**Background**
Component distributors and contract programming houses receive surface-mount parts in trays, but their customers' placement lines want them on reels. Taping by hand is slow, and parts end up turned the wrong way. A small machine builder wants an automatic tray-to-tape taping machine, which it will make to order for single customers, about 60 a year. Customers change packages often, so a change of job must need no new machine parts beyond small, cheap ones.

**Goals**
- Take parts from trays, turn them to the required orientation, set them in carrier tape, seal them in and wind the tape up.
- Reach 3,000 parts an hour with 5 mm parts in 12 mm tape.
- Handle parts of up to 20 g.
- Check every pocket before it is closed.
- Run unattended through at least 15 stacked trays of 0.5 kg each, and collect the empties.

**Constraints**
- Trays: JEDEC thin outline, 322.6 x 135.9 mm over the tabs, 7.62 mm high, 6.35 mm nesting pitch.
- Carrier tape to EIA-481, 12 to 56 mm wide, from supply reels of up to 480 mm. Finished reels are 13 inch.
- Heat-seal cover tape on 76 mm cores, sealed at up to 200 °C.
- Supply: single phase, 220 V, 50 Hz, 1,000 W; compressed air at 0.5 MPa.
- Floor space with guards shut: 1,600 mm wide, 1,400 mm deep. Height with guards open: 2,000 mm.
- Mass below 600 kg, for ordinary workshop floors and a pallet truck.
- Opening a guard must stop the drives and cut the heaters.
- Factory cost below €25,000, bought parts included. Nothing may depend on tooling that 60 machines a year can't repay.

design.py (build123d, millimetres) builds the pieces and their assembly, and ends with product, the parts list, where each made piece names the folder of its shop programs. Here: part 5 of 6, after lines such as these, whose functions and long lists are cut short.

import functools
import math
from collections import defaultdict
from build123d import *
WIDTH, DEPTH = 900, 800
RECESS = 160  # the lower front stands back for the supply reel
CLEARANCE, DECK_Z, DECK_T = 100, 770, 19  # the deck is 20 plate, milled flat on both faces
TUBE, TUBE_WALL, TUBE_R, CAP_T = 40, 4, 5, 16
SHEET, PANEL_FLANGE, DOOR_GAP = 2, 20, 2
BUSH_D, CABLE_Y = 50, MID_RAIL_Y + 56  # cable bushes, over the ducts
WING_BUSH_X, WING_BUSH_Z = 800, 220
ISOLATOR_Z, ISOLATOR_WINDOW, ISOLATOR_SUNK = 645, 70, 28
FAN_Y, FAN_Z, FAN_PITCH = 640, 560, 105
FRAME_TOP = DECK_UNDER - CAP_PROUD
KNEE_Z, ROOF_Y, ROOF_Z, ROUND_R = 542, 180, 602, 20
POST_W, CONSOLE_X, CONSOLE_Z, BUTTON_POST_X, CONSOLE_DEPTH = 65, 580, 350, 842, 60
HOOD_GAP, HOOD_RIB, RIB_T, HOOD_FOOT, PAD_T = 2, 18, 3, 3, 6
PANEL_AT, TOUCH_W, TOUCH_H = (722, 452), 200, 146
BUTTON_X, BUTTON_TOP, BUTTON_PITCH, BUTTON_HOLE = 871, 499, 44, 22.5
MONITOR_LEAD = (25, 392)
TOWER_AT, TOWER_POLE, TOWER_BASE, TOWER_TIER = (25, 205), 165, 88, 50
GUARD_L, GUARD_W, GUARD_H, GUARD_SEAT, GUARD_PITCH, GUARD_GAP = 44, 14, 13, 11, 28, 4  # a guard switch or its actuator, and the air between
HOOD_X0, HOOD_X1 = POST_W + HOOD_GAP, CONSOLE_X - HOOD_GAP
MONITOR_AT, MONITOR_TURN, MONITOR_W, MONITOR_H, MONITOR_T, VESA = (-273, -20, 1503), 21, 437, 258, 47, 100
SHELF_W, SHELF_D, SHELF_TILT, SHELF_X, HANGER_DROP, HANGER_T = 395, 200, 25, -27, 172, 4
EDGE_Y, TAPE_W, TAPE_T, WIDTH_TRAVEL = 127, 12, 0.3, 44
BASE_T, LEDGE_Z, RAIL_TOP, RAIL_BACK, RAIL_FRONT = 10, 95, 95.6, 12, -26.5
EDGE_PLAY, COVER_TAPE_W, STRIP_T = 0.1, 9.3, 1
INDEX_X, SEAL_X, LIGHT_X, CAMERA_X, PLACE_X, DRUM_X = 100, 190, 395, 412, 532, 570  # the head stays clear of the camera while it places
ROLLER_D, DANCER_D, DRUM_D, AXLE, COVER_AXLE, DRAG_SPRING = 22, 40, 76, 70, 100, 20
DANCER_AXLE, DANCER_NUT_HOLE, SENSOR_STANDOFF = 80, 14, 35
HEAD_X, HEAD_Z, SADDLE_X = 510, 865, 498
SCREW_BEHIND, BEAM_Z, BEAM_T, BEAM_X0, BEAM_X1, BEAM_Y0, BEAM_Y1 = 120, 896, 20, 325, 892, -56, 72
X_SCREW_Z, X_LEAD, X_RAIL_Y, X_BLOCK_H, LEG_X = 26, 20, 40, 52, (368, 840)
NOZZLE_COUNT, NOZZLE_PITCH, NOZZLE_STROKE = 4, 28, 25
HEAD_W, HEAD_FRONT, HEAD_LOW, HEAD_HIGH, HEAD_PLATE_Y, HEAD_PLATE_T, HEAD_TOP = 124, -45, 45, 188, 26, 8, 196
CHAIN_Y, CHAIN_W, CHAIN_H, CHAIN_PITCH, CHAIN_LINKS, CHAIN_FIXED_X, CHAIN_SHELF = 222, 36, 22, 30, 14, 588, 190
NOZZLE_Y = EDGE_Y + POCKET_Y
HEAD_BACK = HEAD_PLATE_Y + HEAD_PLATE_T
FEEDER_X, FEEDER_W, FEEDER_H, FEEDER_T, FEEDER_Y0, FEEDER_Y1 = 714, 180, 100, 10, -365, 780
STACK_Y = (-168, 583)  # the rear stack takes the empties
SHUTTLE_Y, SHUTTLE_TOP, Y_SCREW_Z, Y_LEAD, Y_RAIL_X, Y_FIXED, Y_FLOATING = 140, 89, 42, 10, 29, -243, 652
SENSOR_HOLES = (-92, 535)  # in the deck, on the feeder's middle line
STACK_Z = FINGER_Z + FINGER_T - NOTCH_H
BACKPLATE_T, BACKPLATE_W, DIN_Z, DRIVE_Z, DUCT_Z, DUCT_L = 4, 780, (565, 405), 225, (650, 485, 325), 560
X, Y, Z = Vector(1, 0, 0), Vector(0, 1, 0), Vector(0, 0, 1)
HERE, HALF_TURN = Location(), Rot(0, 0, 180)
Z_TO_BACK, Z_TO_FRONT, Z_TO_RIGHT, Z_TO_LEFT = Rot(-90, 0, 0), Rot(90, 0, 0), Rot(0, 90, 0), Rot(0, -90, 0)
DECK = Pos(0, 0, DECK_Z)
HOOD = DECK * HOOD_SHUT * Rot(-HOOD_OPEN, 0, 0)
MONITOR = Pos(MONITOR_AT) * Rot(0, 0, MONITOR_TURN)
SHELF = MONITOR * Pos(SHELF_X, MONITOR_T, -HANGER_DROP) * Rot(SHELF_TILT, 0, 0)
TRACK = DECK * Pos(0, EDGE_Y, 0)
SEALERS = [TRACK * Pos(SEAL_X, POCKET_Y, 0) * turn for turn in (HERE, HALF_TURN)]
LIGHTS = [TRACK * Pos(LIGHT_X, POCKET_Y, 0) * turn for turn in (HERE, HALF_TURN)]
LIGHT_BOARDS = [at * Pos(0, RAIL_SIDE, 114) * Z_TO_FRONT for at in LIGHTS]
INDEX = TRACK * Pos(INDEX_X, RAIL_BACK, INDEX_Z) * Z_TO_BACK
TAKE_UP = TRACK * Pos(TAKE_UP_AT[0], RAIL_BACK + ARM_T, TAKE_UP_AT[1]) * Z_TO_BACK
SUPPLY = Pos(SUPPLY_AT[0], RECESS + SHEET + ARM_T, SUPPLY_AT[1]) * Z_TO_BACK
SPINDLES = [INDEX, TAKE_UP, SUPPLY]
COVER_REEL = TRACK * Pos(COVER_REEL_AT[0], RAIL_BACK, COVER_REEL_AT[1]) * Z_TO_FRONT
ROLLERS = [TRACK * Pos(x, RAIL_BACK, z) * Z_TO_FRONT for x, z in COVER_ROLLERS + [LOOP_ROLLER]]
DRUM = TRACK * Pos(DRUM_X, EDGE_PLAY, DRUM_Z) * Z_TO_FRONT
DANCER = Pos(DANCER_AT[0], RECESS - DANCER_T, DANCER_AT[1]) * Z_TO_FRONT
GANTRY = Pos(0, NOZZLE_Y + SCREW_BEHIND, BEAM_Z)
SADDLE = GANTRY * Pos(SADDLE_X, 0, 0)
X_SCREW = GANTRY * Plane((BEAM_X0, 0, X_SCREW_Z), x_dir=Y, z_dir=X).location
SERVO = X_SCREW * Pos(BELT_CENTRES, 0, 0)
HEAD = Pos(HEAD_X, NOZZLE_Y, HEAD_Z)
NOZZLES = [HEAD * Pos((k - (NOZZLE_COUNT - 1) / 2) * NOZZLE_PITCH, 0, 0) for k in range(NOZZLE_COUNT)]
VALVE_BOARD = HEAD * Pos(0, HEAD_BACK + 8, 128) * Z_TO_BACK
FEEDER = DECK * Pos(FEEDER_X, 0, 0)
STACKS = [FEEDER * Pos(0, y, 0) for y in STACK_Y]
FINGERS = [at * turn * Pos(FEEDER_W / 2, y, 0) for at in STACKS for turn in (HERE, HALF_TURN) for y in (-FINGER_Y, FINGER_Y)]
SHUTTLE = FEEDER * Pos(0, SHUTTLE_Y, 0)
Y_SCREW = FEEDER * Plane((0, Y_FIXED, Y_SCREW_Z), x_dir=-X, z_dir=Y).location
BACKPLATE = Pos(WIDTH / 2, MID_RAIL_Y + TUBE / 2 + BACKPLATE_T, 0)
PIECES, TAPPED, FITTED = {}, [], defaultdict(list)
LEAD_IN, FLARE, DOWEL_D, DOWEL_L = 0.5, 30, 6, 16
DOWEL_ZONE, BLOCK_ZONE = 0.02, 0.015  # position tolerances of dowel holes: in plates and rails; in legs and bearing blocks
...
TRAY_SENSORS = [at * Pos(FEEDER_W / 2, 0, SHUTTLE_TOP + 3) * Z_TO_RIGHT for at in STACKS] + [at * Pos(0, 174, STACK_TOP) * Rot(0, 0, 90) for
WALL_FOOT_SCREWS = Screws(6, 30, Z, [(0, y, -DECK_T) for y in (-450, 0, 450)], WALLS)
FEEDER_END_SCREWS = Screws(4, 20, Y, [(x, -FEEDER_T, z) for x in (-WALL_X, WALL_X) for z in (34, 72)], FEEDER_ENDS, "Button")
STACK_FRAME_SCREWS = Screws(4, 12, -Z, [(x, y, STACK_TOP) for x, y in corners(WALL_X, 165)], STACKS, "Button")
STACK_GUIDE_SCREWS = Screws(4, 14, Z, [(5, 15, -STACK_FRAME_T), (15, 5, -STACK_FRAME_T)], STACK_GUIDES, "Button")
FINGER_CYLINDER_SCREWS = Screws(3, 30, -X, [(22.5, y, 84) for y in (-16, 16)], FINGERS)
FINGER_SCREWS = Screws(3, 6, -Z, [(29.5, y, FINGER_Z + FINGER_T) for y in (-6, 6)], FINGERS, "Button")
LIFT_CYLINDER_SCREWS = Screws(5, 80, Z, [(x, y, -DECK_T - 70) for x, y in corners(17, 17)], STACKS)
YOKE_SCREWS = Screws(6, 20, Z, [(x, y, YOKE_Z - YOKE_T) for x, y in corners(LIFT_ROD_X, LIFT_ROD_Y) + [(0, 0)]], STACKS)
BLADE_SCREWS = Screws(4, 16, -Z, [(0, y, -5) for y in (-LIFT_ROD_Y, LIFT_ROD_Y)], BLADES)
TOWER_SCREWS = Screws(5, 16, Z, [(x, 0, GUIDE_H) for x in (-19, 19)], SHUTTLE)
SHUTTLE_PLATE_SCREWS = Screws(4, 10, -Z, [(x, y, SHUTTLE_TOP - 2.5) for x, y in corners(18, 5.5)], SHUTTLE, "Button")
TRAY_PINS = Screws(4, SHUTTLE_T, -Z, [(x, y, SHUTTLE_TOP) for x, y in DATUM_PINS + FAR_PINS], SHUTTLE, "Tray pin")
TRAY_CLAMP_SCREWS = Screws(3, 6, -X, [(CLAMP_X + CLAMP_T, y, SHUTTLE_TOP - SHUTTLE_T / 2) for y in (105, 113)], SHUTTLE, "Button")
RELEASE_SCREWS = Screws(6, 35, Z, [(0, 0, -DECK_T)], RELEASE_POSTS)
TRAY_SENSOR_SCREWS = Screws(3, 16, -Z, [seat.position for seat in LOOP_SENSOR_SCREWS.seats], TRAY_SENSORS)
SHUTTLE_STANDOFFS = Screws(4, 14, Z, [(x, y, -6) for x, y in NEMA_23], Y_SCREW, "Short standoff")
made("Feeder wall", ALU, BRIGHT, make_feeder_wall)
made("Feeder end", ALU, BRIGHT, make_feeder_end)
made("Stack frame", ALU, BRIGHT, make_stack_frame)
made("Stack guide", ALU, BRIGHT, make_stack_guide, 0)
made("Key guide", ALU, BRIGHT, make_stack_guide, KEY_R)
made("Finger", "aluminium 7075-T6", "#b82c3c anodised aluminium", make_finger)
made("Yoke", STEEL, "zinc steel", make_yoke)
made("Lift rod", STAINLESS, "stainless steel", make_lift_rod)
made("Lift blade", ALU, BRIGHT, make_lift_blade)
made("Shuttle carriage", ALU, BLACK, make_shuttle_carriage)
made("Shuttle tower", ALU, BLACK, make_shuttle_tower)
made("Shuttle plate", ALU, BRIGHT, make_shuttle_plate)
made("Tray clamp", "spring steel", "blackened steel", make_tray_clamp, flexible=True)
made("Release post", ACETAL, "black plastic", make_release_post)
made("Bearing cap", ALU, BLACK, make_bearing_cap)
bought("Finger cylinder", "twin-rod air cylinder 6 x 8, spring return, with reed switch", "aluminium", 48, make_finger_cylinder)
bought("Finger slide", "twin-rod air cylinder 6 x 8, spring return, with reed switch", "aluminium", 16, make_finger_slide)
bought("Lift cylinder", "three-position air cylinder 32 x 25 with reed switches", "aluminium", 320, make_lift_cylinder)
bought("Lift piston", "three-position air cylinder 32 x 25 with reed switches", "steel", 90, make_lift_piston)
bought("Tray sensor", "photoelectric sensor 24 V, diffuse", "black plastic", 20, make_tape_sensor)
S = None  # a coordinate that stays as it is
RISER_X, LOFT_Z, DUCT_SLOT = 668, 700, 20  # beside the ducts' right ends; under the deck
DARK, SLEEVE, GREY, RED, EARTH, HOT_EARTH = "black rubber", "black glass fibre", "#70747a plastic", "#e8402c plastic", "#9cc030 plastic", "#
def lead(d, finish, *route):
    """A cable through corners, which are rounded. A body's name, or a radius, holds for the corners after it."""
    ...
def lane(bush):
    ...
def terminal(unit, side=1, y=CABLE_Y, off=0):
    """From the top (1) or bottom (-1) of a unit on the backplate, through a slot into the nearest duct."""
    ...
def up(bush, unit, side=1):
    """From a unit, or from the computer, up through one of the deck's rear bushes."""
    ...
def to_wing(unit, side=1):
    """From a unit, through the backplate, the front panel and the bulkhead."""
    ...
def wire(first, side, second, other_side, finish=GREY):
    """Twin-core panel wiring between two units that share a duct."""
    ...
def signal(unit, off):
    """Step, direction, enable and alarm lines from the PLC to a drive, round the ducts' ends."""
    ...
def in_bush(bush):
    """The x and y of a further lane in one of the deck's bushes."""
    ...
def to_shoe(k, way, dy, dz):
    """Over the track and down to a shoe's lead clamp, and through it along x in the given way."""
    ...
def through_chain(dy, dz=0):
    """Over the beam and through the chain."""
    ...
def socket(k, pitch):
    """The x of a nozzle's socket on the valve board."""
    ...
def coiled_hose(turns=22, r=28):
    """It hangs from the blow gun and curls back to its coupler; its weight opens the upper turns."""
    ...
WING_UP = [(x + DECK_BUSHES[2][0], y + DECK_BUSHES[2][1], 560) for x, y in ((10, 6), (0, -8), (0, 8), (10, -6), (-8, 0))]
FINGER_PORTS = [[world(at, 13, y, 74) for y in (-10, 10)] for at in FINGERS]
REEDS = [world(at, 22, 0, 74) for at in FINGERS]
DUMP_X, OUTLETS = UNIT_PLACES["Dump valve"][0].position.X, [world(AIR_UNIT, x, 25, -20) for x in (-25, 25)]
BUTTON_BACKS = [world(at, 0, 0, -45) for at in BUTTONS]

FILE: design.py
BOARD_Y, SENSOR_Y = VALVE_BOARD.position.Y + 6, SENSORS[0].position.Y
LEAD_GAPS = (HEAD_X - NOZZLE_PITCH, HEAD_X + NOZZLE_PITCH)  # between two nozzle slides
LUG_ENDS = [world(at, 13, 0, 1.6) for at in EARTH_POINTS]
CORD_X, CORD_Z = lane("wing")

POWER = [
    lead(8, DARK, world(MAINS_PLUG, 0, 0, 12), (S, 610, S), (955, 700, S), (S, S, 200), (WING_BUSH_X + CORD_X, S, S), (S, 520, WING_BUSH_Z + CORD_Z), (S, -35, S), (S, S, 570), (WING_MID + 5, -290, S), (S, S, ISOLATOR_Z), (S, -332, S)),
    lead(7, DARK, *to_wing("Main breaker-1"), (S, S, 570), (WING_MID - 5, -290, S), (S, S, ISOLATOR_Z), (S, -332, S)),
    lead(6, DARK, *to_wing("Branch breaker-4"), (S, COMPUTER.position.Y + 130, S)),
    wire("Main breaker-1", -1, "Mains filter-1", 1), *[wire("Mains filter-1", 1, f"Branch breaker-{k}", -1) for k in range(1, 5)],
    wire("Branch breaker-1", -1, "Control supply-1", 1), *[wire(f"Branch breaker-{k}", 1, "Contactor-1", 1) for k in (2, 3)], wire("Contactor-1", -1, "Contactor-2", -1),
    *[wire("Safety relay-1", side, f"Contactor-{k}", side) for k in (1, 2) for side in (1, -1)],  # coils, and mirror contacts
    *[wire("Contactor-2", -1, unit, 1) for unit in ("Stepper supply-1", "Heater relay-1", "Heater relay-2", "Take-up relay-1", "Terminal block-1")],
    *[wire("Control supply-1", 1, unit, -1) for unit in ("Safety relay-1", "PLC-1", "PLC extension-1", "Temperature module-1")], *[wire(unit, -1, "Terminal block-2", 1) for unit in ("Safety relay-1", "PLC-1")],
    wire("PLC extension-1", -1, "Take-up relay-1", 1), wire("Terminal block-1", -1, "Servo drive-1", 1), *[wire("Stepper supply-1", -1, f"Stepper drive-{k}", 1) for k in (1, 2)],
    *[wire("Terminal block-2", -1, f"Nozzle drive-{k + 1}", 1) for k in range(NOZZLE_COUNT)],
    *[wire("Nozzle drive-1", 1, f"Nozzle drive-{k + 1}", 1, DARK) for k in range(1, NOZZLE_COUNT)],  # the head's motor cable fans out
    lead(5, GREY, *terminal("PLC extension-1", -1), (720, S, S), (S, S, 445)),
    wire("Terminal block-2", 1, "PLC extension-1", -1),  # the switched 24 V for the valves' outputs
    lead(4, GREY, *terminal("Safety relay-1", 1, CABLE_Y - 8), (RISER_X + 20, S, S), (S, S, 560), (DUMP_X - 20, S, S)),
    *[lead(2, GREY, *terminal("Control supply-1", 1, CABLE_Y + off), (70, S, S), (S, 540, S), (15 + off, S, S), (S, S, 520), (S, FAN_Y - 60, S)) for off in (0, 3)],
]
CONTROL_CABLES = [
    *[signal(unit, k) for k, unit in enumerate(("Servo drive-1", "Stepper drive-1", "Stepper drive-2", *[f"Nozzle drive-{k + 1}" for k in range(NOZZLE_COUNT)]))],
    *[wire("Temperature module-1", -1, f"Heater relay-{k}", 1) for k in (1, 2)], *[wire("PLC-1", 1, unit, 1) for unit in ("Temperature module-1", "PLC extension-1", "Safety relay-1")],
    lead(5, GREY, *to_wing("PLC-1"), (S, COMPUTER.position.Y + 130, S)),  # trigger, good and bad
]
MOTOR_CABLES = [
    lead(7, DARK, *up(1, "Servo drive-1"), (S, S, 922), (403, S, S), (S, 386.75, S)),
    lead(6, DARK, *up(1, "Servo drive-1"), (S, S, 922), (417, S, S), (S, 386.75, S)),
    lead(7, DARK, *up(0, "Stepper drive-1"), (S, S, INDEX.position.Z), (INDEX_X, 330, S), world(INDEX_MOTOR, 0, 0, 70)),
    lead(7, DARK, *to_wing("Stepper drive-2"), (S, S, 560), WING_UP[0], (S, S, DECK_Z + Y_SCREW_Z), (FEEDER_X + 28.2, S, S)),
    lead(6, DARK, *up(0, "Take-up relay-1", -1), (S, S, 802), (45, 380, S), (S, 165, S), (-215, S, S), (S, 300, S), world(TAKE_UP_MOTOR, 34, 0, 86)),
    lead(3, EARTH, *up(0, "Earth block-1", -1), (S, S, 810), (45, 380, S), (S, 170, S), (-210, S, S), (S, 290, S), world(TAKE_UP_MOTOR, 33, -8, 76)),
    *[lead(d, SLEEVE, *up(3, unit), *to_shoe(k, -1, dy, dz), (S, world(at, 0, 9.5, 0)[1] + dy, S), (S, S, DECK_Z + 113.5), (SEAL_X - 30, S, S))  # heater, and thermocouple
      for k, at in enumerate(SEALERS) for d, unit, dy, dz in ((4, f"Heater relay-{k + 1}", 0, -1.4), (1.5, "Temperature module-1", 1.3, 2.1))],
    lead(3, DARK, *up(3, "PLC extension-1"), (S, S, DECK_Z + 40), world(SEAL_VALVE, 0, 100, 40), world(SEAL_VALVE, 0, 26, 40)),
    *[lead(1.2, SLEEVE, f"seal shoe {k + 1}", world(at, 19, y, 3), (SEAL_X - 37, S, S), (S, S, DECK_Z + 115), (SEAL_X - 30, S, S)) for k, at in enumerate(FUSES) for y in (-1.5, 1.5)],  # each fuse lies in its heater's live core
]
HEAD_CABLES = [
    lead(6, DARK, *up(1, "PLC-1"), *through_chain(-9), (452, S, S), (S, S, 1115), (S, BOARD_Y, S), (S, S, 1012), (476, S, S)),
    lead(6, DARK, *up(1, "Nozzle drive-1"), *through_chain(9), (446, S, S), (S, S, 1115), (S, BOARD_Y + 4, S), (S, S, 990), (480, BOARD_Y + 12, S), (515, S, S), (545, BOARD_Y + 4, S)),  # behind the board to the motors' plug
    lead(3, DARK, *up(1, "Terminal block-2"), *through_chain(-4.5, 5), (449, S, S), (S, S, 1110), (S, BOARD_Y - 1, S), (S, S, 1005), (476, S, S)),  # the switched 24 V for the lift valves
    lead(6, DARK, *up(1, "Dump valve-1"), *through_chain(0), (455, S, S), world(FILTER, 26, 0, 9)),  # from its inlet
    lead(4, DARK, "traverse", world(FILTER, -26, 0, 9), (362, S, S), (S, 178, S), (430, S, 1022), world(HEAD, AIR_INLET_X, 72, HEAD_TOP + 6), world(HEAD, AIR_INLET_X, HEAD_BACK + 3, HEAD_TOP + 6)),
    *[lead(2, DARK, "traverse", (socket(k, 16) + j, BOARD_Y + 1, 1011), ((530, 533, 530, 544)[k] + j, S, 1036), (S, S, 1082 + 3 * k + j), *[(at.position.X + j, BOARD_Y - 4, S)] * (k < 2), (S, NOZZLE_Y + 24, S))
      for k, at in enumerate(NOZZLES) for j in (-1, 1)],
    *[lead(1.5, GREY, "traverse", (socket(k, 16), BOARD_Y + 1 + j, 974), (LEAD_GAPS[k // 2] + (k % 2 - 0.5) * 1.6, S, 963), (S, S, HEAD_Z + 87 - j), (S, NOZZLE_Y - 26, S), f"nozzle lift {k + 1}", (at.position.X, S, S), (S, NOZZLE_Y - 10, S))
      for k, at in enumerate(NOZZLES) for j in (0, 1.6)],
    *[lead(1.2, DARK, "traverse", (socket(k, 10) + j, BOARD_Y + 2, 966), (LEAD_GAPS[k // 2] + (k % 2 - 0.5) * 6.4, S, HEAD_Z + 89 + j), (S, NOZZLE_Y + HEAD_PLATE_Y - 3 + j, S), (S, S, HEAD_Z + 150))
      for k in range(NOZZLE_COUNT) for j in (0, 1.3)],
    # A vacuum tube from each ejector to its swivel, bowed for the stroke; two tubes from the manifold to each lift cylinder.
    *[lead(4, DARK, "traverse", world(at, 0, -8, MANIFOLD_TOP + 13), (S, NOZZLE_Y - 39, S), (S, S, HEAD_Z + 142), f"nozzle lift {k + 1}", world(at, 0, 0, 135), world(at, 0, 0, 118)) for k, at in enumerate(NOZZLES)],
    *[lead(3, DARK, "traverse", world(at, x, -6, HEAD_TOP + 6), world(at, x, -21, HEAD_TOP + 6), world(at, x, -21, z), world(at, x, 4, z)) for at in NOZZLES for x, z in ((-7, 180), (7, 164))],
]
SIGNAL_CABLES = [
    lead(6, DARK, *up(3, "Computer-1"), (S, S, 800), (302, S, S), (S, 165, S), 60, (S, S, 1110), (286, 140, 1185), (292, 125, 1280), (CAMERA_X, CAMERA.position.Y, S), world(CAMERA, 0, 0, 40)),
    lead(8, DARK, *up(0, "Computer-1"), (S, S, 1200), (*MONITOR_LEAD, 1290), (S, S, 1415), (-22, 330, S), (-75, 280, 1320), (-80, 170, 1340), world(MONITOR, 110, 110, -60), world(MONITOR, 110, MONITOR_T, -60)),
    *[lead(3, DARK, world(SHELF, x, y, 9), world(SHELF, x, -24, 9), world(MONITOR, x + SHELF_X, 24, -152), world(MONITOR, x + SHELF_X, 10, -MONITOR_H / 2)) for x, y in ((-70, 144 - SHELF_D), (160, 105 - SHELF_D))],
    lead(3, DARK, *up(3, "PLC extension-1"), (S, S, 792), (343, S, S), (S, 165, S), (S, S, 892), (S, 136, S), (LIGHT_X - 37, S, S)),
    lead(3, DARK, *up(3, "PLC extension-1"), (S, S, 792), (347, S, S), (S, 172, S), (S, S, 902), (339, 125, S), "track width", (S, 78, S), (448, S, 892), (S, 103.5, S), (LIGHT_X + 37, S, S)),
    lead(5, GREY, *up(0, "PLC-1"), (S, S, 1200), (TOWER_AT[0], 300, 1280), (*TOWER_AT, S), (S, S, DECK_Z + ROOF_Z - 12)),
    lead(4, DARK, *up(0, "Safety relay-1"), (S, S, 935), (POST_W + 4, 380, S), (S, 60, S), world(GUARD_SWITCHES[0], 60, 0, 6), world(GUARD_SWITCHES[0], GUARD_L / 2, 0, 6)),
    lead(4, DARK, *up(1, "Safety relay-1"), (S, S, 1015), world(GUARD_SWITCHES[1], -85, 0, 60), world(GUARD_SWITCHES[1], -45, 0, 6), world(GUARD_SWITCHES[1], -GUARD_L / 2, 0, 6)),  # it passes over the door catch
    lead(3, DARK, *up(1, "PLC-1"), (S, S, DECK_Z + SENSOR_WAY[1]), (SENSOR_WAY[0], 380, S), (S, EDGE_Y - 5, S), world(POCKET_SENSOR, -12, 4, 5)),
    *[lead(2, GREY, *up(0, "PLC extension-1"), (S, S, LAMP.position.Z - 4), (LAMP.position.X + x, S, S), world(LAMP, x, 15, -4)) for x in (-1.5, 1.5)],
    lead(3, DARK, *up(0, "PLC-1"), (S, S, 870), (45, 380, S), (S, 170, S), (-72, S, S), (S, 133, S), (S, S, 822)),
    lead(3, DARK, *terminal("PLC-1", -1), (RISER_X, S, S), (S, S, 672), (750, S, S), (S, RECESS + 60, S), (SENSOR_LEAD.position.X, S, S), (S, S, SENSOR_LEAD.position.Z), (S, RECESS - SENSOR_STANDOFF - 6, S), (542, S, S)),
    *[lead(3, DARK, *up(1, "PLC-1"), (S, S, BEAM_Z + 6), (x, 380, S), (S, SENSOR_Y, S), world(SENSORS[k], side * 14, 0, 6)) for k, x, side in ((1, 520, 1), (2, 600, -1))],
    lead(3, DARK, world(SENSORS[0], 14, 0, 6), world(SENSORS[1], -14, 0, 6)), lead(3, DARK, world(SENSORS[3], 14, 0, 6), world(SENSORS[4], -14, 0, 6)),
    lead(3, DARK, *to_wing("PLC extension-1"), (S, S, 730), (FEEDER_X, SENSOR_HOLES[0], S), (S, S, DECK_Z + 10), world(SENSORS[4], 14, 0, 10)),
    lead(3, DARK, *terminal("PLC extension-1"), (RISER_X, S, S), (S, S, 730), (FEEDER_X, S, S), (S, SENSOR_HOLES[1], S), (S, S, DECK_Z + 10), world(SENSORS[5], -14, 0, 10)),
    # At each stack, a lead to each side's finger switches; on the right it goes on to the two tray sensors.
    *[lead(3, DARK, *to_wing("PLC extension-1"), (S, S, 560), WING_UP[j], (S, S, DECK_Z + 5), (REEDS[k][0], S, S), (S, S, 800), (*REEDS[k][:2], 824), REEDS[k]) for j, k in ((3, 0), (4, 3))],
    *[lead(3, DARK, *up(bush, "PLC extension-1"), (S, S, 805), (*REEDS[k][:2], S), REEDS[k]) for bush, k in ((4, 4), (1, 7))],
    *[lead(2, DARK, REEDS[k], (S, S, 833), (S, REEDS[k + 1][1], S), REEDS[k + 1]) for k in (0, 2, 4, 6)],
    *[lead(2, DARK, REEDS[4 * k], (S, S, 836), (*world(TRAY_SENSORS[k], 0, 0, 6)[:2], S), world(TRAY_SENSORS[k], 10, 0, 6)) for k in (0, 1)],
    *[lead(2, DARK, world(TRAY_SENSORS[k], -10, 0, 6), (S, S, 886), world(at, WALL_X, 30, 116), world(at, WALL_X, 174, 116), world(TRAY_SENSORS[k + 2], 0, -30, 6), world(TRAY_SENSORS[k + 2], 0, -14, 6)) for k, at in enumerate(STACKS)],
    lead(5, GREY, *up(1, "PLC-1"), (S, S, 890), (S, 385, S), (876, S, S), (S, S, TOUCH_PANEL.position.Z), (PANEL_AT[0], 100, S), world(TOUCH_PANEL, 0, 0, -32)),
    lead(5, GREY, *up(1, "Safety relay-1"), (S, S, 896), (S, 378, S), (884, S, S), (S, S, 1200), world(STOP_BUTTON, 0, 0, -120), world(STOP_BUTTON, 0, 0, -45)),
    lead(6, GREY, *up(1, "PLC-1"), (S, S, 890), (S, 372, S), (BUTTON_X, S, S), (S, S, BUTTON_BACKS[3][2]), BUTTON_BACKS[3]),
    *[lead(2, GREY, (x + side, y, z), (S, y + 14, S), (S, S, z - BUTTON_PITCH), (S, y, S)) for x, y, z in BUTTON_BACKS[:-1] for side in (-6, 6)],
    lead(3, DARK, READER.position, world(READER, 0, 0, -60), (780, 90, 1250), (S, 32, S)),
]
EARTH_WIRES = [
    lead(3, EARTH, (WIDTH - 8, 700, 200), (830, S, S), (S, 500, S), (S, S, DUCT_Z[2]), (690, S, S), (670, CABLE_Y - 10, S), (600, S, S), terminal("Earth block-1", -1, CABLE_Y - 10)[0]),
    lead(3, EARTH, *terminal("Earth block-1", -1, CABLE_Y - 18), (680, S, S), (S, LUG_ENDS[0][1], 285), LUG_ENDS[0]),
    lead(3, EARTH, *terminal("Earth block-1", -1, CABLE_Y - 4), (690, S, S), (S, 470, 270), (S, S, LUG_ENDS[1][2]), LUG_ENDS[1]),
    lead(3, EARTH, *terminal("Earth block-1", 1, CABLE_Y - 4), (700, S, S), (S, S, LUG_ENDS[2][2]), LUG_ENDS[2]),
    lead(3, EARTH, *up(0, "Earth block-1"), (S, S, LUG_ENDS[3][2]), (LUG_ENDS[3][0], S, S), LUG_ENDS[3]),
    lead(3, EARTH, *up(0, "Earth block-1"), (S, S, 1290), (LUG_ENDS[4][0], 380, 1320), (S, 285, S), "hood", world(EARTH_POINTS[4], 42, 0, 26), world(EARTH_POINTS[4], 24, 0, 1.6), LUG_ENDS[4]),
    *[lead(2, HOT_EARTH, *up(3, "Earth block-1"), *to_shoe(k, 1, -1.2, 2), (S, end[1], S), (S, S, end[2]), end) for k, end in enumerate(LUG_ENDS[5:])],
]
AIR_TUBES = [
    coiled_hose(),
    lead(6, RED, OUTLETS[0], (200, S, S), (100, BLOW_COUPLER.position.Y, S), world(BLOW_COUPLER, 0, 0, -10)),
    lead(8, RED, OUTLETS[1], (762, S, S), (S, S, 655), (S, 446, S), (DUMP_X, S, 630), (S, S, 595)), lead(8, RED, (DUMP_X, 446, 525), (S, S, 445)),
    # Each tray lift has three ports, and a cable for its reed switches.
    *[lead(6, RED, *terminal("Valve island-1", off=off), (S, 520, S), (FEEDER_X + off, S, S), (S, STACK_Y[1] - 22.5, S)) for off in (-12, 0, 12)],
    *[lead(6, RED, *to_wing("Valve island-1"), (S, S, 690 + off), (FEEDER_X + off, -60, S), (S, STACK_Y[0] + 22.5, S)) for off in (-10, 0, 10)],
    lead(3, DARK, *terminal("PLC extension-1", off=6), (RISER_X, S, S), (S, S, 722), (FEEDER_X - 6, S, S), (S, STACK_Y[1] - 22.5, S)),
    lead(3, DARK, *to_wing("PLC extension-1"), (S, S, 715), (FEEDER_X - 10, -60, S), (S, STACK_Y[0] + 22.5, S)),
    lead(4, RED, *to_wing("Valve island-1"), (S, S, 560), WING_UP[1], (S, S, DECK_Z + 6), (FINGER_PORTS[0][0][0], S, S), (S, S, 800), (*FINGER_PORTS[0][0][:2], 820), FINGER_PORTS[0][0]),
    lead(4, RED, *to_wing("Valve island-1"), (S, S, 560), WING_UP[2], (S, S, DECK_Z + 7), (FINGER_PORTS[3][1][0] - 6, S, S), (S, S, 805), (*FINGER_PORTS[3][1][:2], 824), FINGER_PORTS[3][1]),
    lead(4, RED, *up(1, "Valve island-1"), (S, S, 810), (*FINGER_PORTS[7][1][:2], S), FINGER_PORTS[7][1]),
    lead(4, RED, *up(4, "Valve island-1"), (S, S, 812), (*FINGER_PORTS[4][0][:2], S), FINGER_PORTS[4][0]),
    *[lead(4, RED, FINGER_PORTS[k][1], (S, S, 826), (S, FINGER_PORTS[k + 1][0][1], S), FINGER_PORTS[k + 1][0]) for k in (0, 2, 4, 6)],
    # The regulator has a steady supply from the island's gallery; the seal valve lies behind it, next to the shoes.
    lead(6, DARK, *up(4, "Valve island-1"), (S, S, 800), (812, 380, S), (S, 39, S), (S, S, 890), (793, S, 920), world(REGULATOR, -15, -17, -166)),
    lead(6, DARK, world(REGULATOR, -1, -17, -166), (S, S, 920), (821, S, 890), (S, S, 795), (S, 380, S), (*in_bush(4), S), (S, S, LOFT_Z + 20), (*in_bush(3), S), (S, S, DECK_Z + 16),
         world(SEAL_VALVE, 0, 100, 16), world(SEAL_VALVE, 0, 30, 16)),
    lead(4, DARK, world(SEAL_VALVE, 3, -30, 18), (S, 226, S), (S, S, DECK_Z + 56), (S, 149, S), (SEAL_X + 25, S, S)),
    lead(4, DARK, world(SEAL_VALVE, -3, -30, 18), (S, 230, S), (S, S, DECK_Z + 56), (136, 190, S), (S, S, 925), "track width", (S, 90.5, S), (S, S, DECK_Z + 56), (SEAL_X - 25, S, S)),
]

# ---------------------------------------------------------------- the machine
def copies(name, places):
    return [place * shape(name) for place in places]

def fitted(name):
    return copies(name, FITTED[name])


def named(name, *numbers):
    return [f"{name}-{k}" for k in numbers]


def every(name, count):
    return named(name, *range(1, count + 1))


def put(names, way=Z, travel=60, **words):
    return [{"put": names.split(", ") if isinstance(names, str) else names, "from": [round(v, 5) for v in Vector(way)], "travel": travel, **words}]


def lead_in(names, *moves):
    """A step of several straight moves, from the place outward."""
    return [{"put": names.split(", ") if isinstance(names, str) else names, "path": [[round(v, 5) for v in Vector(move)] for move in moves]}]


def each(name, places, way, travel=60):
    """A step for each copy; way is in the copy's own place."""
    return [step for k, place in enumerate(places) for step in put(f"{name}-{k + 1}", heading(place, way), travel)]


def drive(screws, *which, then=(), out=None):
    """The steps that lay on a pattern's washers, drive its screws, and then its nuts. then: further moves, where the straight way is shut."""
    steps = []
    for group, side in (*[(washers, -1) for washers in screws.washers[::-1]], (screws.screws, -1), (screws.nuts, 1)):
        ways = defaultdict(list)
        for k, names in enumerate(group):
            if not which or k in which:
                ways[tuple(round(v, 5) for v in heading(screws.places[k], screws.way * side))] += names
        steps += [step for way, names in ways.items() for step in (lead_in(names, Vector(way) * (out or screws.length + 2), *then) if then else put(names, way, screws.length + 2))]
    return steps


def lay_rail(screws, k, blocks, shift):
    """The steps that drive a rail's screws; its blocks (name: place) are pushed along it for those that they cover."""
    way = heading(screws.places[k], -screws.way)
    covered = [name for name, seat in zip(screws.screws[k], screws.seats) if any(((screws.places[k] * seat).position - at.position).length < 25 for at in blocks.values())]
    return put([name for name in screws.screws[k] if name not in covered], way, 15) + put(covered, way, 15, aside=dict.fromkeys(blocks, list(shift)))


def group(name, steps, way=Z, travel=200):
    return [{"group": name, "steps": steps}] + put(f"@{name}", way, travel)


def nutted(sheet, way=Z, travel=60):
    """A sheet goes in with its clinch nuts."""
    return group(f"{sheet} with nuts", put(sheet) + [step for screws, k in CLINCHED[sheet] for step in put(screws.clinched[k], heading(screws.places[k], screws.way), 10)], way, travel)


def head_at(shift):
    return {"traverse": shift} | {f"link {k + 1}": round(bend - CHAIN_BENDS[k], 3) for k, bend in enumerate(chain_bends(shift)) if k not in (4, 11)}


def joined(how, first, *others):
    return [[other, first, how] for other in others]


def dowelled(within, seats, pressed=False, zone=DOWEL_ZONE):
    """A piece's tolerances: its dowel holes are reamed in one set-up, so close to their places that both pins of a pair go in. pressed: the pins are fast in this piece."""
    holes = [local(within, (seat * Pos(0, 0, DOWEL_L / (-4 if pressed else 4))).position) for seat in seats]
    return {"general": "ISO 2768-mK", "features": [{"at": [round(v, 3) for v in at], "d": DOWEL_D, "size": "H7", "position": zone} for at in holes]}


def joint(name, kind, on, place, way, span=None, **words):
    return {"name": name, "type": kind, "on": on, "moves": name, "at": [round(v, 4) for v in place.position], "axis": [round(v, 6) for v in heading(place, way)], **({"range": span} if span else {}), **words}


SPINDLE_BEARINGS = [at * Pos(0, 0, z) for at in SPINDLES for z in (0, 18)]
BEARINGS = SPINDLE_BEARINGS + [X_SCREW * Pos(0, 0, X_SPAN + 2), Y_SCREW * Pos(0, 0, Y_SPAN + 2)]
THRUST_BEARINGS = [at * Pos(0, 0, z) for at in (X_SCREW, Y_SCREW) for z in (8, 0)]
SWITCHES = BUTTONS + [STOP_BUTTON]
CLINCHED = {  # sheet: its patterns, each with a station's number
    "Front panel-1": [(DANCER_SCREWS, 0), (SUPPLY_SENSOR_STANDOFFS, 0)], "Roof-1": [(HATCH_SCREWS, 0), (JAMB_HINGE_SCREWS, 0), (JAMB_HINGE_SCREWS, 1)], "Tray door-1": [(DOOR_HINGE_SCREWS, 0), (DOOR_HINGE_SCREWS, 1)],
    "Left wall-1": [(EXIT_SHELF_SCREWS, 0)], "Console return-1": [(REGULATOR_BRACKET_SCREWS, 0)], "Hood skin-1": [(HOOD_HINGE_SCREWS, 0), (HOOD_HINGE_SCREWS, 1)],
    "Shelf-1": [(SHELF_SCREWS, 0)], "Beam cover-1": [(CHAIN_SCREWS, 0)], "Chain bracket-1": [(CHAIN_SCREWS, 1)],
}
N, SIDES = range(NOZZLE_COUNT), ("Left", "Right")
GUIDE_NAMES = every("Stack guide", 7)
GUIDE_NAMES.insert(KEY_GUIDE, "Key guide-1")

if __name__ == "__main__":
    assembly = Compound(children=[
        *copies("Post", RAILS["Post"][1]),  # Post
        *copies("Cross rail", RAILS["Cross rail"][1]),  # Cross rail
        *copies("Middle rail", RAILS["Middle rail"][1]),  # Middle rail
        *copies("Side rail", RAILS["Side rail"][1]),  # Side rail
        *copies("Wing cross rail", RAILS["Wing cross rail"][1]),  # Wing cross rail
        *copies("Wing side rail", RAILS["Wing side rail"][1]),  # Wing side rail
        *copies("Wing lintel", RAILS["Wing lintel"][1]),  # Wing lintel
        *copies("Front rail", RAILS["Front rail"][1]),  # Front rail
        *copies("Overhang rail", RAILS["Overhang rail"][1]),  # Overhang rail
        *copies("Head cap", [Pos(x, y, FRAME_TOP - CAP_T) for x, y in POSTS]),  # Head cap
        *copies("Foot cap", [Pos(x, y, CLEARANCE) for x, y in POSTS]),  # Foot cap
        Pos(0, HALF, HIGH) * Z_TO_RIGHT * shape("End cap"),  # End cap-1
        HERE * shape("Floor"),  # Floor-1
        HERE * shape("Wing floor"),  # Wing floor-1
        HERE * shape("Bulkhead"),  # Bulkhead-1
        FRONT_PANEL * shape("Front panel"),  # Front panel-1
        LEFT_PANEL * shape("Left panel"),  # Left panel-1
        RIGHT_PANEL * shape("Right panel"),  # Right panel-1
        WING_SIDE_PANEL * shape("Wing side panel"),  # Wing side panel-1
        WING_PANEL * shape("Wing panel"),  # Wing panel-1
        ISOLATOR * shape("Isolator pocket"),  # Isolator pocket-1
        ISOLATOR * shape("Isolator"),  # Isolator-1
        ISOLATOR * shape("Isolator knob"),  # Isolator knob-1
        SUPPLY * shape("Spindle plate"),  # Spindle plate-1
        *copies("Rear door", DOORS[:2]),  # Rear door
        DOORS[2] * shape("Wing door"),  # Wing door-1
        *copies("Door pull", DOORS + [TRAY_DOOR * Pos(TRAY_DOOR_PULL[0], TRAY_DOOR_PULL[1] - PULL_Y, 0)]),  # Door pull
        *copies("Door tab", DOOR_TABS),  # Door tab
        *copies("Foot nut", [Pos(x, y, CLEARANCE) * Rot(180, 0, 0) for x, y in POSTS]),  # Foot nut
        *copies("Castor wheel", FITTED["Castor fork"]),  # Castor wheel
        DECK * shape("Deck"),  # Deck-1
        *copies("Cable bush", CABLE_BUSHES),  # Cable bush
        *copies("Small bush", [FEEDER * Pos(0, y, 0) for y in SENSOR_HOLES] + [HEAD * Pos(at) * Z_TO_BACK for at in LEAD_HOLES]),  # Small bush
        BACKPLATE * shape("Backplate"),  # Backplate-1
        *copies("DIN rail", DIN_RAILS),  # DIN rail
        *copies("Duct", DUCTS),  # Duct
        *copies("Duct lid", DUCTS),  # Duct lid
        *copies("Main breaker", UNIT_PLACES["Main breaker"]),  # Main breaker
        *copies("Branch breaker", UNIT_PLACES["Branch breaker"]),  # Branch breaker
        *copies("Contactor", UNIT_PLACES["Contactor"]),  # Contactor
        *copies("Safety relay", UNIT_PLACES["Safety relay"]),  # Safety relay
        *copies("PLC", UNIT_PLACES["PLC"]),  # PLC
        *copies("PLC extension", UNIT_PLACES["PLC extension"]),  # PLC extension
        *copies("Temperature module", UNIT_PLACES["Temperature module"]),  # Temperature module
        *copies("Mains filter", UNIT_PLACES["Mains filter"]),  # Mains filter
        *copies("Control supply", UNIT_PLACES["Control supply"]),  # Control supply
        *copies("Stepper supply", UNIT_PLACES["Stepper supply"]),  # Stepper supply
        *copies("Heater relay", UNIT_PLACES["Heater relay"]),  # Heater relay
        *copies("Take-up relay", UNIT_PLACES["Take-up relay"]),  # Take-up relay
        *copies("Terminal block", UNIT_PLACES["Terminal block"]),  # Terminal block
        *copies("Earth block", UNIT_PLACES["Earth block"]),  # Earth block
        *copies("Servo drive", UNIT_PLACES["Servo drive"]),  # Servo drive
        *copies("Stepper drive", UNIT_PLACES["Stepper drive"]),  # Stepper drive
        *copies("Nozzle drive", UNIT_PLACES["Nozzle drive"]),  # Nozzle drive
        *copies("Valve island", UNIT_PLACES["Valve island"]),  # Valve island
        *copies("Dump valve", UNIT_PLACES["Dump valve"]),  # Dump valve
        COMPUTER * shape("Computer"),  # Computer-1
        FAN * shape("Fan"),  # Fan-1
        MAINS_PLUG * shape("Mains plug"),  # Mains plug-1
        *copies("Grommet", [DECK * Pos(*MONITOR_LEAD, ROOF_Z), SENSOR_LEAD]),  # Grommet

        AIR_UNIT * shape("Air unit"),  # Air unit-1
        MAINS_GLAND * shape("Mains gland"),  # Mains gland-1
        BLOW_COUPLER * shape("Blow coupler"),  # Blow coupler-1
        *copies("Tower nut", [at * Pos(0, 0, -SHEET - 5) for at in (TOWER, MAINS_GLAND, BLOW_COUPLER)]),  # Tower nut
        DECK * shape("Left wall"),  # Left wall-1
        DECK * shape("Roof"),  # Roof-1
        HINGE_BEAM * shape("Hinge beam"),  # Hinge beam-1
        DECK * shape("Post skin"),  # Post skin-1
        DECK * shape("Console skin"),  # Console skin-1
        DECK * shape("Console return"),  # Console return-1
        DECK * Pos(WIDTH - SHEET, 0, 0) * shape("Right wall"),  # Right wall-1
        DECK * Pos(POST_W - RIB_T, 0, 0) * shape("Post cheek"),  # Post cheek-1
        DECK * Pos(CONSOLE_X, 0, 0) * shape("Console cheek"),  # Console cheek-1
        *copies("Lug", LUGS),  # Lug
        *copies("Earth pad", EARTH_POINTS[3:5]),  # Earth pad
        HATCH * shape("Hatch"),  # Hatch-1
        TRAY_DOOR * shape("Tray door"),  # Tray door-1
        CATCH * shape("Door catch"),  # Door catch-1
        *copies("Cheek boss", FOOT_PINS),  # Cheek boss
        HOOD * shape("Hood skin"),  # Hood skin-1
        *copies("Hood rib", [HOOD * Pos(x, 0, 0) for x in (HOOD_X0, HOOD_X1 - RIB_T)]),  # Hood rib
        LINER * shape("Hood liner"),  # Hood liner-1
        *copies("Hood boss", TOP_PINS),  # Hood boss
        HOOD * HOOD_FACE * shape("Pane"),  # Pane-1
        HOOD * HOOD_FACE * shape("Pane frame"),  # Pane frame-1
        HOOD * HOOD_FACE * shape("Handle"),  # Handle-1
        *copies("Hood foot", HOOD_FEET),  # Hood foot
        *copies("Fixed leaf", ROOF_HINGE_SCREWS.places + TRAY_DOOR_HINGES),  # Fixed leaf
        *copies("Moving leaf", HOOD_HINGE_SCREWS.places + TRAY_DOOR_HINGES),  # Moving leaf
        STAYS[0] * shape("Left stay rod"),  # Left stay rod-1
        STAYS[0] * shape("Left stay tube"),  # Left stay tube-1
        STAYS[1] * shape("Right stay rod"),  # Right stay rod-1
        STAYS[1] * shape("Right stay tube"),  # Right stay tube-1
        *copies("Switch body", SWITCHES),  # Switch body
        *copies("Ring nut", [at * Pos(0, 0, -SHEET - 5) for at in SWITCHES]),  # Ring nut
        BUTTONS[0] * shape("Power button"),  # Power button-1
        BUTTONS[1] * shape("Reset button"),  # Reset button-1
        BUTTONS[2] * shape("Stop button"),  # Stop button-1
        BUTTONS[3] * shape("Start button"),  # Start button-1
        *copies("Selector", BUTTONS[4:]),  # Selector
        STOP_BUTTON * shape("Emergency stop"),  # Emergency stop-1
        STOP_BUTTON * shape("Stop collar"),  # Stop collar-1
        TOUCH_PANEL * shape("Touch panel"),  # Touch panel-1
        TOUCH_PANEL * shape("Touch screen"),  # Touch screen-1
        TOWER * shape("Tower pole"),  # Tower pole-1
        TOWER * shape("Green tier"),  # Green tier-1
        TOWER * shape("Yellow tier"),  # Yellow tier-1
        TOWER * shape("Red tier"),  # Red tier-1
        TOWER * shape("Tower cap"),  # Tower cap-1
        READER * shape("Code reader"),  # Code reader-1
        REGULATOR * shape("Regulator bracket"),  # Regulator bracket-1
        REGULATOR * shape("Seal regulator"),  # Seal regulator-1
        REGULATOR * shape("Regulator knob"),  # Regulator knob-1
        LAMP * shape("Work lamp"),  # Work lamp-1
        *copies("Switch pad", GUARD_SWITCH_SCREWS.places),  # Switch pad
        *copies("Guard switch", GUARD_SWITCHES),  # Guard switch
        *copies("Guard actuator", ACTUATORS),  # Guard actuator
        EXIT_SHELF * shape("Exit shelf"),  # Exit shelf-1
        ARM_BASE * shape("Arm doubler"),  # Arm doubler-1
        ARM_BASE * shape("Arm base"),  # Arm base-1
        ARM_BASE * shape("Blow gun"),  # Blow gun-1
        MONITOR * shape("Monitor arm"),  # Monitor arm-1
        MONITOR * shape("Monitor"),  # Monitor-1
        MONITOR * shape("Shelf hanger"),  # Shelf hanger-1
        MONITOR * Pos(0, 2, 3) * Z_TO_FRONT * shape("Monitor screen"),  # Monitor screen-1
        SHELF * shape("Shelf"),  # Shelf-1
        SHELF * shape("Keyboard"),  # Keyboard-1
        SHELF * shape("Mouse"),  # Mouse-1
        TRACK * shape("Track base"),  # Track base-1
        TRACK * shape("Fixed rail"),  # Fixed rail-1
        TRACK * shape("Moving rail"),  # Moving rail-1
        TRACK * shape("Front bar"),  # Front bar-1
        TRACK * shape("Centring block"),  # Centring block-1
        TRACK * shape("Keeper"),  # Keeper-1
        TRACK * shape("Take-up arm"),  # Take-up arm-1
        TRACK * shape("Cover arm"),  # Cover arm-1
        TRACK * shape("Camera post"),  # Camera post-1
        TRACK * shape("Camera arm"),  # Camera arm-1
        TRACK * shape("Carrier tape"),  # Carrier tape-1
        TRACK * shape("Cover tape"),  # Cover tape-1
        TRACK * Pos(*STOP_PIN, 0) * shape("Stop pin"),  # Stop pin-1
        WIDTH_SCREW * shape("Width screw"),  # Width screw-1
        WIDTH_SCREW * shape("Width nut"),  # Width nut-1
        WIDTH_SCREW * shape("Width knob"),  # Width knob-1
        *copies("Linear bush", GUIDES),  # Linear bush
        *copies("Guide rod", [at * Pos(0, 0, RAIL_FRONT - EDGE_PLAY) for at in GUIDES]),  # Guide rod
        *copies("Ledge", LEDGES),  # Ledge
        *copies("Edge shim", SHIMS),  # Edge shim
        EDGES[1] * shape("Tape strip"),  # Tape strip-1
        TRACK * shape("Pocket cover"),  # Pocket cover-1
        TRACK * shape("Cover guide"),  # Cover guide-1
        FUNNEL * shape("Funnel"),  # Funnel-1
        POCKET_SENSOR * shape("Pocket sensor"),  # Pocket sensor-1
        SEAL_VALVE * shape("Seal valve"),  # Seal valve-1
        *copies("Seal rail", SEAL_GUIDES),  # Seal rail
        *copies("Seal carriage", SEALERS),  # Seal carriage
        *copies("Lead clamp", LEAD_CLAMPS),  # Lead clamp
        *copies("Seal cylinder", SEALERS),  # Seal cylinder
        *copies("Seal slide", SEALERS),  # Seal slide
        *copies("Seal arm", SEALERS),  # Seal arm
        *copies("Insulator", INSULATORS),  # Insulator
        *copies("Seal shoe", SEALERS),  # Seal shoe
        *copies("Heater", SEALERS),  # Heater
        *copies("Thermal fuse", FUSES),  # Thermal fuse
        *copies("Light holder", LIGHTS),  # Light holder
        *copies("Light board", LIGHT_BOARDS),  # Light board
        CAMERA * shape("Camera"),  # Camera-1
        CAMERA * shape("Lens"),  # Lens-1
        INDEX * shape("Index shaft"),  # Index shaft-1
        INDEX * shape("Pinwheel"),  # Pinwheel-1
        INDEX * shape("Index knob"),  # Index knob-1
        *copies("Spindle housing", SPINDLES),  # Spindle housing
        *copies("Bearing spacer", [at * Pos(0, 0, 8) for at in SPINDLES]),  # Bearing spacer
        *copies("Bearing inner ring", BEARINGS),  # Bearing inner ring
        *copies("Bearing outer ring", BEARINGS),  # Bearing outer ring
        *copies("Stepper", [INDEX_MOTOR, SHUTTLE_MOTOR]),  # Stepper
        *copies("Stepper rotor", [INDEX_MOTOR, SHUTTLE_MOTOR]),  # Stepper rotor
        INDEX * Pos(0, 0, 31) * shape("Coupling"),  # Coupling-1
        SHUTTLE_MOTOR * Pos(0, 0, -35.5) * shape("Screw coupling"),  # Screw coupling-1
        *copies("Reel shaft", [TAKE_UP, SUPPLY]),  # Reel shaft
        *copies("Reel disc", [TAKE_UP, SUPPLY]),  # Reel disc
        *copies("Drive pin", DRIVE_PINS),  # Drive pin
        *copies("Reel clamp", CLAMPS),  # Reel clamp
        COVER_CLAMP * shape("Cover clamp"),  # Cover clamp-1
        TAKE_UP * Pos(0, 0, 31) * shape("Slip clutch"),  # Slip clutch-1
        *copies("Shaft spacer", [at * Pos(0, 0, 26) for at in (INDEX, TAKE_UP)]),  # Shaft spacer
        SUPPLY * shape("Drag washer"),  # Drag washer-1
        SUPPLY * Pos(0, 0, 32) * shape("Shaft collar"),  # Shaft collar-1
        TAKE_UP_MOTOR * shape("Gearmotor"),  # Gearmotor-1
        TAKE_UP_MOTOR * shape("Gearmotor shaft"),  # Gearmotor shaft-1
        TAKE_UP * shape("Take-up reel"),  # Take-up reel-1
        SUPPLY * shape("Supply reel"),  # Supply reel-1
        SUPPLY * shape("Supply winding"),  # Supply winding-1
        COVER_REEL * shape("Cover hub"),  # Cover hub-1
        COVER_REEL * shape("Cover tape roll"),  # Cover tape roll-1
        COVER_REEL * Pos(0, 0, COVER_AXLE - DRAG_SPRING) * shape("Drag spring"),  # Drag spring-1
        *copies("Roller", ROLLERS),  # Roller
        *copies("Guide ring", GUIDE_RINGS),  # Guide ring
        CLIP * shape("Cable clip"),  # Cable clip-1
        DRUM * shape("Infeed drum"),  # Infeed drum-1
        *copies("Drum bush", DRUM_BUSHES),  # Drum bush
        DRUM_FLANGE * shape("Drum flange"),  # Drum flange-1
        *copies("Dancer flange", DANCER_FLANGES),  # Dancer flange
        DANCER * shape("Dancer roller"),  # Dancer roller-1
        DANCER * shape("Dancer plate"),  # Dancer plate-1
        *copies("Tape sensor", TAPE_SENSORS),  # Tape sensor
        GANTRY * shape("Beam"),  # Beam-1
        GANTRY * shape("Beam cover"),  # Beam cover-1
        *copies("Leg", [GANTRY * Pos(x - LEG_X[0], 0, 0) for x in LEG_X]),  # Leg
        *copies("Traverse rail", X_RAILS),  # Traverse rail
        *copies("Shuttle rail", Y_RAILS),  # Shuttle rail
        *copies("Guide block", X_BLOCKS + Y_BLOCKS),  # Guide block
        SADDLE * shape("Saddle"),  # Saddle-1
        X_SCREW * shape("Traverse screw"),  # Traverse screw-1
        X_SCREW * shape("Traverse fixed block"),  # Traverse fixed block-1
        X_SCREW * shape("Traverse floating block"),  # Traverse floating block-1
        X_SCREW * shape("Motor plate"),  # Motor plate-1
        X_SCREW * shape("Screw pulley"),  # Screw pulley-1
        X_SCREW * shape("Belt"),  # Belt-1
        BELT_GUARD * shape("Belt guard"),  # Belt guard-1
        X_NUT * shape("Traverse nut"),  # Traverse nut-1
        *copies("Thrust inner ring", THRUST_BEARINGS),  # Thrust inner ring
        *copies("Thrust outer ring", THRUST_BEARINGS),  # Thrust outer ring
        *copies("Bearing nut", [at * Pos(0, 0, -7) for at in (X_SCREW, Y_SCREW)]),  # Bearing nut
        SERVO * shape("Servo"),  # Servo-1
        SERVO * shape("Servo rotor"),  # Servo rotor-1
        SERVO * shape("Servo pulley"),  # Servo pulley-1
        *copies("Axis sensor", SENSORS),  # Axis sensor
        *copies("Chain link", LINKS),  # Chain link
        CHAIN_ENDS[0] * shape("Fixed chain end"),  # Fixed chain end-1
        CHAIN_ENDS[1] * shape("Moving chain end"),  # Moving chain end-1
        HEAD * shape("Head plate"),  # Head plate-1
        HEAD * shape("Manifold"),  # Manifold-1
        HEAD * shape("Head cover"),  # Head cover-1
        HEAD * shape("Chain bracket"),  # Chain bracket-1
        VALVE_BOARD * shape("Valve board"),  # Valve board-1
        FILTER * shape("Air filter"),  # Air filter-1
        *copies("Slide rail", SLIDE_RAILS),  # Slide rail
        *copies("Slide block", SLIDE_RAILS + SEAL_GUIDES),  # Slide block
        *copies("Nozzle slide", NOZZLES),  # Nozzle slide
        *copies("Nozzle motor", NOZZLES),  # Nozzle motor
        *copies("Nozzle holder", NOZZLES),  # Nozzle holder
        *copies("Nozzle", NOZZLES),  # Nozzle
        *copies("Swivel", NOZZLES),  # Swivel
        *copies("Nozzle cylinder", NOZZLES),  # Nozzle cylinder
        *copies("Valve unit", NOZZLES),  # Valve unit
        *copies("Valve port", NOZZLES),  # Valve port
        *copies("Nozzle rotor", [at * Pos(0, 0, MOTOR_Z) for at in NOZZLES]),  # Nozzle rotor
        *copies("Feeder wall", WALLS),  # Feeder wall
        *copies("Feeder end", FEEDER_ENDS),  # Feeder end
        *copies("Stack frame", STACKS),  # Stack frame
        *copies("Lift cylinder", STACKS),  # Lift cylinder
        *copies("Lift piston", STACKS),  # Lift piston
        *copies("Yoke", STACKS),  # Yoke
        *copies("Stack guide", STACK_GUIDES[:KEY_GUIDE] + STACK_GUIDES[KEY_GUIDE + 1:]),  # Stack guide
        STACK_GUIDES[KEY_GUIDE] * shape("Key guide"),  # Key guide-1
        *copies("Tray sensor", TRAY_SENSORS),  # Tray sensor
        *copies("Release post", RELEASE_POSTS),  # Release post
        *copies("Finger cylinder", FINGERS),  # Finger cylinder
        *copies("Finger slide", FINGERS),  # Finger slide
        *copies("Finger", FINGERS),  # Finger
        *copies("Lift bush", LIFT_BUSHES),  # Lift bush
        *copies("Lift rod", LIFT_BUSHES),  # Lift rod
        *copies("Lift blade", BLADES),  # Lift blade
        Y_SCREW * shape("Shuttle screw"),  # Shuttle screw-1
        Y_SCREW * shape("Shuttle fixed block"),  # Shuttle fixed block-1
        Y_SCREW * shape("Shuttle floating block"),  # Shuttle floating block-1
        Y_SCREW * shape("Bearing cap"),  # Bearing cap-1
        Y_NUT * shape("Shuttle nut"),  # Shuttle nut-1
        SHUTTLE * shape("Shuttle carriage"),  # Shuttle carriage-1
        SHUTTLE * shape("Shuttle tower"),  # Shuttle tower-1
        SHUTTLE * shape("Shuttle plate"),  # Shuttle plate-1
        SHUTTLE * shape("Tray clamp"),  # Tray clamp-1
        SHUTTLE * Pos(0, 0, SHUTTLE_TOP) * shape("Tray"),  # Tray-1
        STACKS[0] * Pos(0, 0, STACK_Z) * shape("Tray stack"),  # Tray stack-1
        *fitted("Board standoff"),  # Board standoff
        *fitted("Bumper"),  # Bumper
        *fitted("Button screw M3x10"),  # Button screw M3x10
        *fitted("Button screw M3x12"),  # Button screw M3x12
        *fitted("Button screw M3x6"),  # Button screw M3x6
        *fitted("Button screw M3x8"),  # Button screw M3x8
        *fitted("Button screw M4x10"),  # Button screw M4x10
        *fitted("Button screw M4x12"),  # Button screw M4x12
        *fitted("Button screw M4x14"),  # Button screw M4x14
        *fitted("Button screw M4x16"),  # Button screw M4x16
        *fitted("Button screw M4x20"),  # Button screw M4x20
        *fitted("Button screw M4x35"),  # Button screw M4x35
        *fitted("Button screw M4x6"),  # Button screw M4x6
        *fitted("Button screw M4x8"),  # Button screw M4x8
        *fitted("Button screw M5x10"),  # Button screw M5x10
        *fitted("Button screw M5x20"),  # Button screw M5x20
        *fitted("Button screw M5x8"),  # Button screw M5x8
        *fitted("Cap screw M10x20"),  # Cap screw M10x20
        *fitted("Cap screw M2x6"),  # Cap screw M2x6
        *fitted("Cap screw M3x12"),  # Cap screw M3x12
        *fitted("Cap screw M3x16"),  # Cap screw M3x16
        *fitted("Cap screw M3x18"),  # Cap screw M3x18
        *fitted("Cap screw M3x20"),  # Cap screw M3x20
        *fitted("Cap screw M3x25"),  # Cap screw M3x25
        *fitted("Cap screw M3x30"),  # Cap screw M3x30
        *fitted("Cap screw M3x6"),  # Cap screw M3x6
        *fitted("Cap screw M3x8"),  # Cap screw M3x8
        *fitted("Cap screw M4x10"),  # Cap screw M4x10
        *fitted("Cap screw M4x12"),  # Cap screw M4x12
        *fitted("Cap screw M4x14"),  # Cap screw M4x14
        *fitted("Cap screw M4x16"),  # Cap screw M4x16
        *fitted("Cap screw M4x20"),  # Cap screw M4x20
        *fitted("Cap screw M4x25"),  # Cap screw M4x25
        *fitted("Cap screw M4x30"),  # Cap screw M4x30
        *fitted("Cap screw M4x50"),  # Cap screw M4x50
        *fitted("Cap screw M4x6"),  # Cap screw M4x6
        *fitted("Cap screw M4x8"),  # Cap screw M4x8
        *fitted("Cap screw M5x14"),  # Cap screw M5x14
        *fitted("Cap screw M5x16"),  # Cap screw M5x16
        *fitted("Cap screw M5x20"),  # Cap screw M5x20
        *fitted("Cap screw M5x25"),  # Cap screw M5x25
        *fitted("Cap screw M5x50"),  # Cap screw M5x50
        *fitted("Cap screw M5x80"),  # Cap screw M5x80
        *fitted("Cap screw M6x12"),  # Cap screw M6x12
        *fitted("Cap screw M6x16"),  # Cap screw M6x16
        *fitted("Cap screw M6x20"),  # Cap screw M6x20
        *fitted("Cap screw M6x30"),  # Cap screw M6x30
        *fitted("Cap screw M6x35"),  # Cap screw M6x35
        *fitted("Cap screw M8x25"),  # Cap screw M8x25
        *fitted("Cap screw M8x35"),  # Cap screw M8x35
        *fitted("Castor fork"),  # Castor fork
        *fitted("Centring screw"),  # Centring screw
        *fitted("Clinch nut M3"),  # Clinch nut M3
        *fitted("Clinch nut M4"),  # Clinch nut M4
        *fitted("Cover axle"),  # Cover axle
        *fitted("Dancer axle"),  # Dancer axle
        *fitted("Door magnet"),  # Door magnet
        *fitted("Dowel"),  # Dowel
        *fitted("Earth lug"),  # Earth lug
        *fitted("Earth washer"),  # Earth washer
        *fitted("Guard standoff"),  # Guard standoff
        *fitted("Levelling foot"),  # Levelling foot
        *fitted("Long bumper"),  # Long bumper
        *fitted("Long standoff"),  # Long standoff
        *fitted("Nozzle piston"),  # Nozzle piston
        *fitted("Nut M4"),  # Nut M4
        *fitted("Nut M6"),  # Nut M6
        *fitted("Roller axle"),  # Roller axle
        *fitted("Sensor standoff"),  # Sensor standoff
        *fitted("Set screw M3x8"),  # Set screw M3x8
        *fitted("Set screw M4x6"),  # Set screw M4x6
        *fitted("Set screw M4x8"),  # Set screw M4x8
        *fitted("Short standoff"),  # Short standoff
        *fitted("Stay pin"),  # Stay pin
        *fitted("Thumb screw"),  # Thumb screw
        *fitted("Tray pin"),  # Tray pin
        *fitted("Washer M3"),  # Washer M3
        *fitted("Washer M5"),  # Washer M5
    ])

    bodies = {
        "frame": [],
        "hood": ["Hood skin-1", "Hood liner-1", "Pane-1", "Pane frame-1", "Handle-1", "Earth pad-2", *[n for name in ("Hood rib", "Hood boss", "Hood foot", "Moving leaf") for n in every(name, 2)],
                 "Guard actuator-1", *[n for s in (PANE_SCREWS, LINER_SCREWS, HANDLE_SCREWS, HOOD_HINGE_SCREWS, TOP_PIN_SCREWS, HOOD_ACTUATOR_SCREWS) for n in s.names()], *EARTH_SCREWS.names(4)],
        "tray door": ["Tray door-1", "Door pull-4", "Switch pad-3", "Guard actuator-2", *named("Moving leaf", 3, 4), *DOOR_HINGE_SCREWS.names(), *GUARD_SWITCH_SCREWS.names(2)],
        **{f"{side.lower()} stay {part}": [f"{side} stay {part}-1"] for side in SIDES for part in ("rod", "tube")},
        "traverse": ["Saddle-1", "Traverse nut-1", "Head plate-1", "Manifold-1", "Head cover-1", "Chain bracket-1", "Moving chain end-1", "Valve board-1", "Air filter-1", *named("Small bush", 3, 4),
                     *[n for name in ("Guide block", "Slide rail", "Nozzle cylinder", "Valve unit", "Valve port") for n in every(name, 4)], *CHAIN_SCREWS.names(1), *HEAD_DOWELS.names,
                     *[n for s in (X_BLOCK_SCREWS, X_NUT_SCREWS, HEAD_PLATE_SCREWS, SLIDE_RAIL_SCREWS, NOZZLE_CYLINDER_SCREWS, MANIFOLD_SCREWS, VALVE_SCREWS, HEAD_COVER_SCREWS,
                                   CHAIN_BRACKET_SCREWS, BOARD_STANDOFFS, VALVE_BOARD_SCREWS, FILTER_SCREWS) for n in s.names()]],
        **{f"link {k + 1}": [f"Chain link-{k + 1}"] for k in range(CHAIN_LINKS)},
        "traverse screw": ["Traverse screw-1", "Screw pulley-1", "Bearing nut-1", "Bearing inner ring-7", *named("Thrust inner ring", 1, 2)],
        "servo rotor": ["Servo rotor-1", "Servo pulley-1"],
        **{f"nozzle lift {k + 1}": [f"{name}-{k + 1}" for name in ("Nozzle slide", "Slide block", "Nozzle motor", "Nozzle piston")] + SLIDE_SCREWS.names(k) + NOZZLE_MOTOR_SCREWS.names(k) for k in N},
        **{f"nozzle turn {k + 1}": [f"{name}-{k + 1}" for name in ("Nozzle rotor", "Nozzle holder", "Nozzle", "Swivel")] for k in N},  # a holder gives 3 on its spring, and a swivel's top stands still
        "shuttle": ["Shuttle carriage-1", "Shuttle tower-1", "Shuttle plate-1", "Tray clamp-1", "Shuttle nut-1", *named("Guide block", 5, 6, 7, 8),
                    *Y_BLOCK_SCREWS.names(), *Y_NUT_SCREWS.names(), *TOWER_SCREWS.names(), *SHUTTLE_PLATE_SCREWS.names(), *TRAY_PINS.names(), *TRAY_CLAMP_SCREWS.names()],
        "shuttle screw": ["Shuttle screw-1", "Bearing nut-2", "Screw coupling-1", "Stepper rotor-2", "Bearing inner ring-8", *named("Thrust inner ring", 3, 4)],
        **{f"tray lift {k + 1}": [f"Yoke-{k + 1}", f"Lift piston-{k + 1}", *named("Lift rod", *range(4 * k + 1, 4 * k + 5)), *named("Lift blade", 2 * k + 1, 2 * k + 2),
                                  *YOKE_SCREWS.names(k), *BLADE_SCREWS.names(2 * k, 2 * k + 1)] for k in (0, 1)},
        **{f"finger {k + 1}": [f"Finger slide-{k + 1}", f"Finger-{k + 1}", *FINGER_SCREWS.names(k)] for k in range(8)},
        "tray": ["Tray-1"],
        "tray stack": ["Tray stack-1"],
        "track width": ["Moving rail-1", "Width nut-1", *every("Guide rod", 2), "Ledge-2", "Edge shim-2", "Tape strip-1", "Seal cylinder-2", "Seal rail-2", "Light holder-2", "Light board-2",
                        *FRONT_SHIM_SCREWS.names(), *STRIP_SCREWS.names(), *SPARE_RAIL_SCREWS.names(), *[n for s in (SEAL_CYLINDER_SCREWS, SEAL_RAIL_SCREWS, LIGHT_HOLDER_SCREWS, LIGHT_BOARD_SCREWS) for n in s.names(1)]],
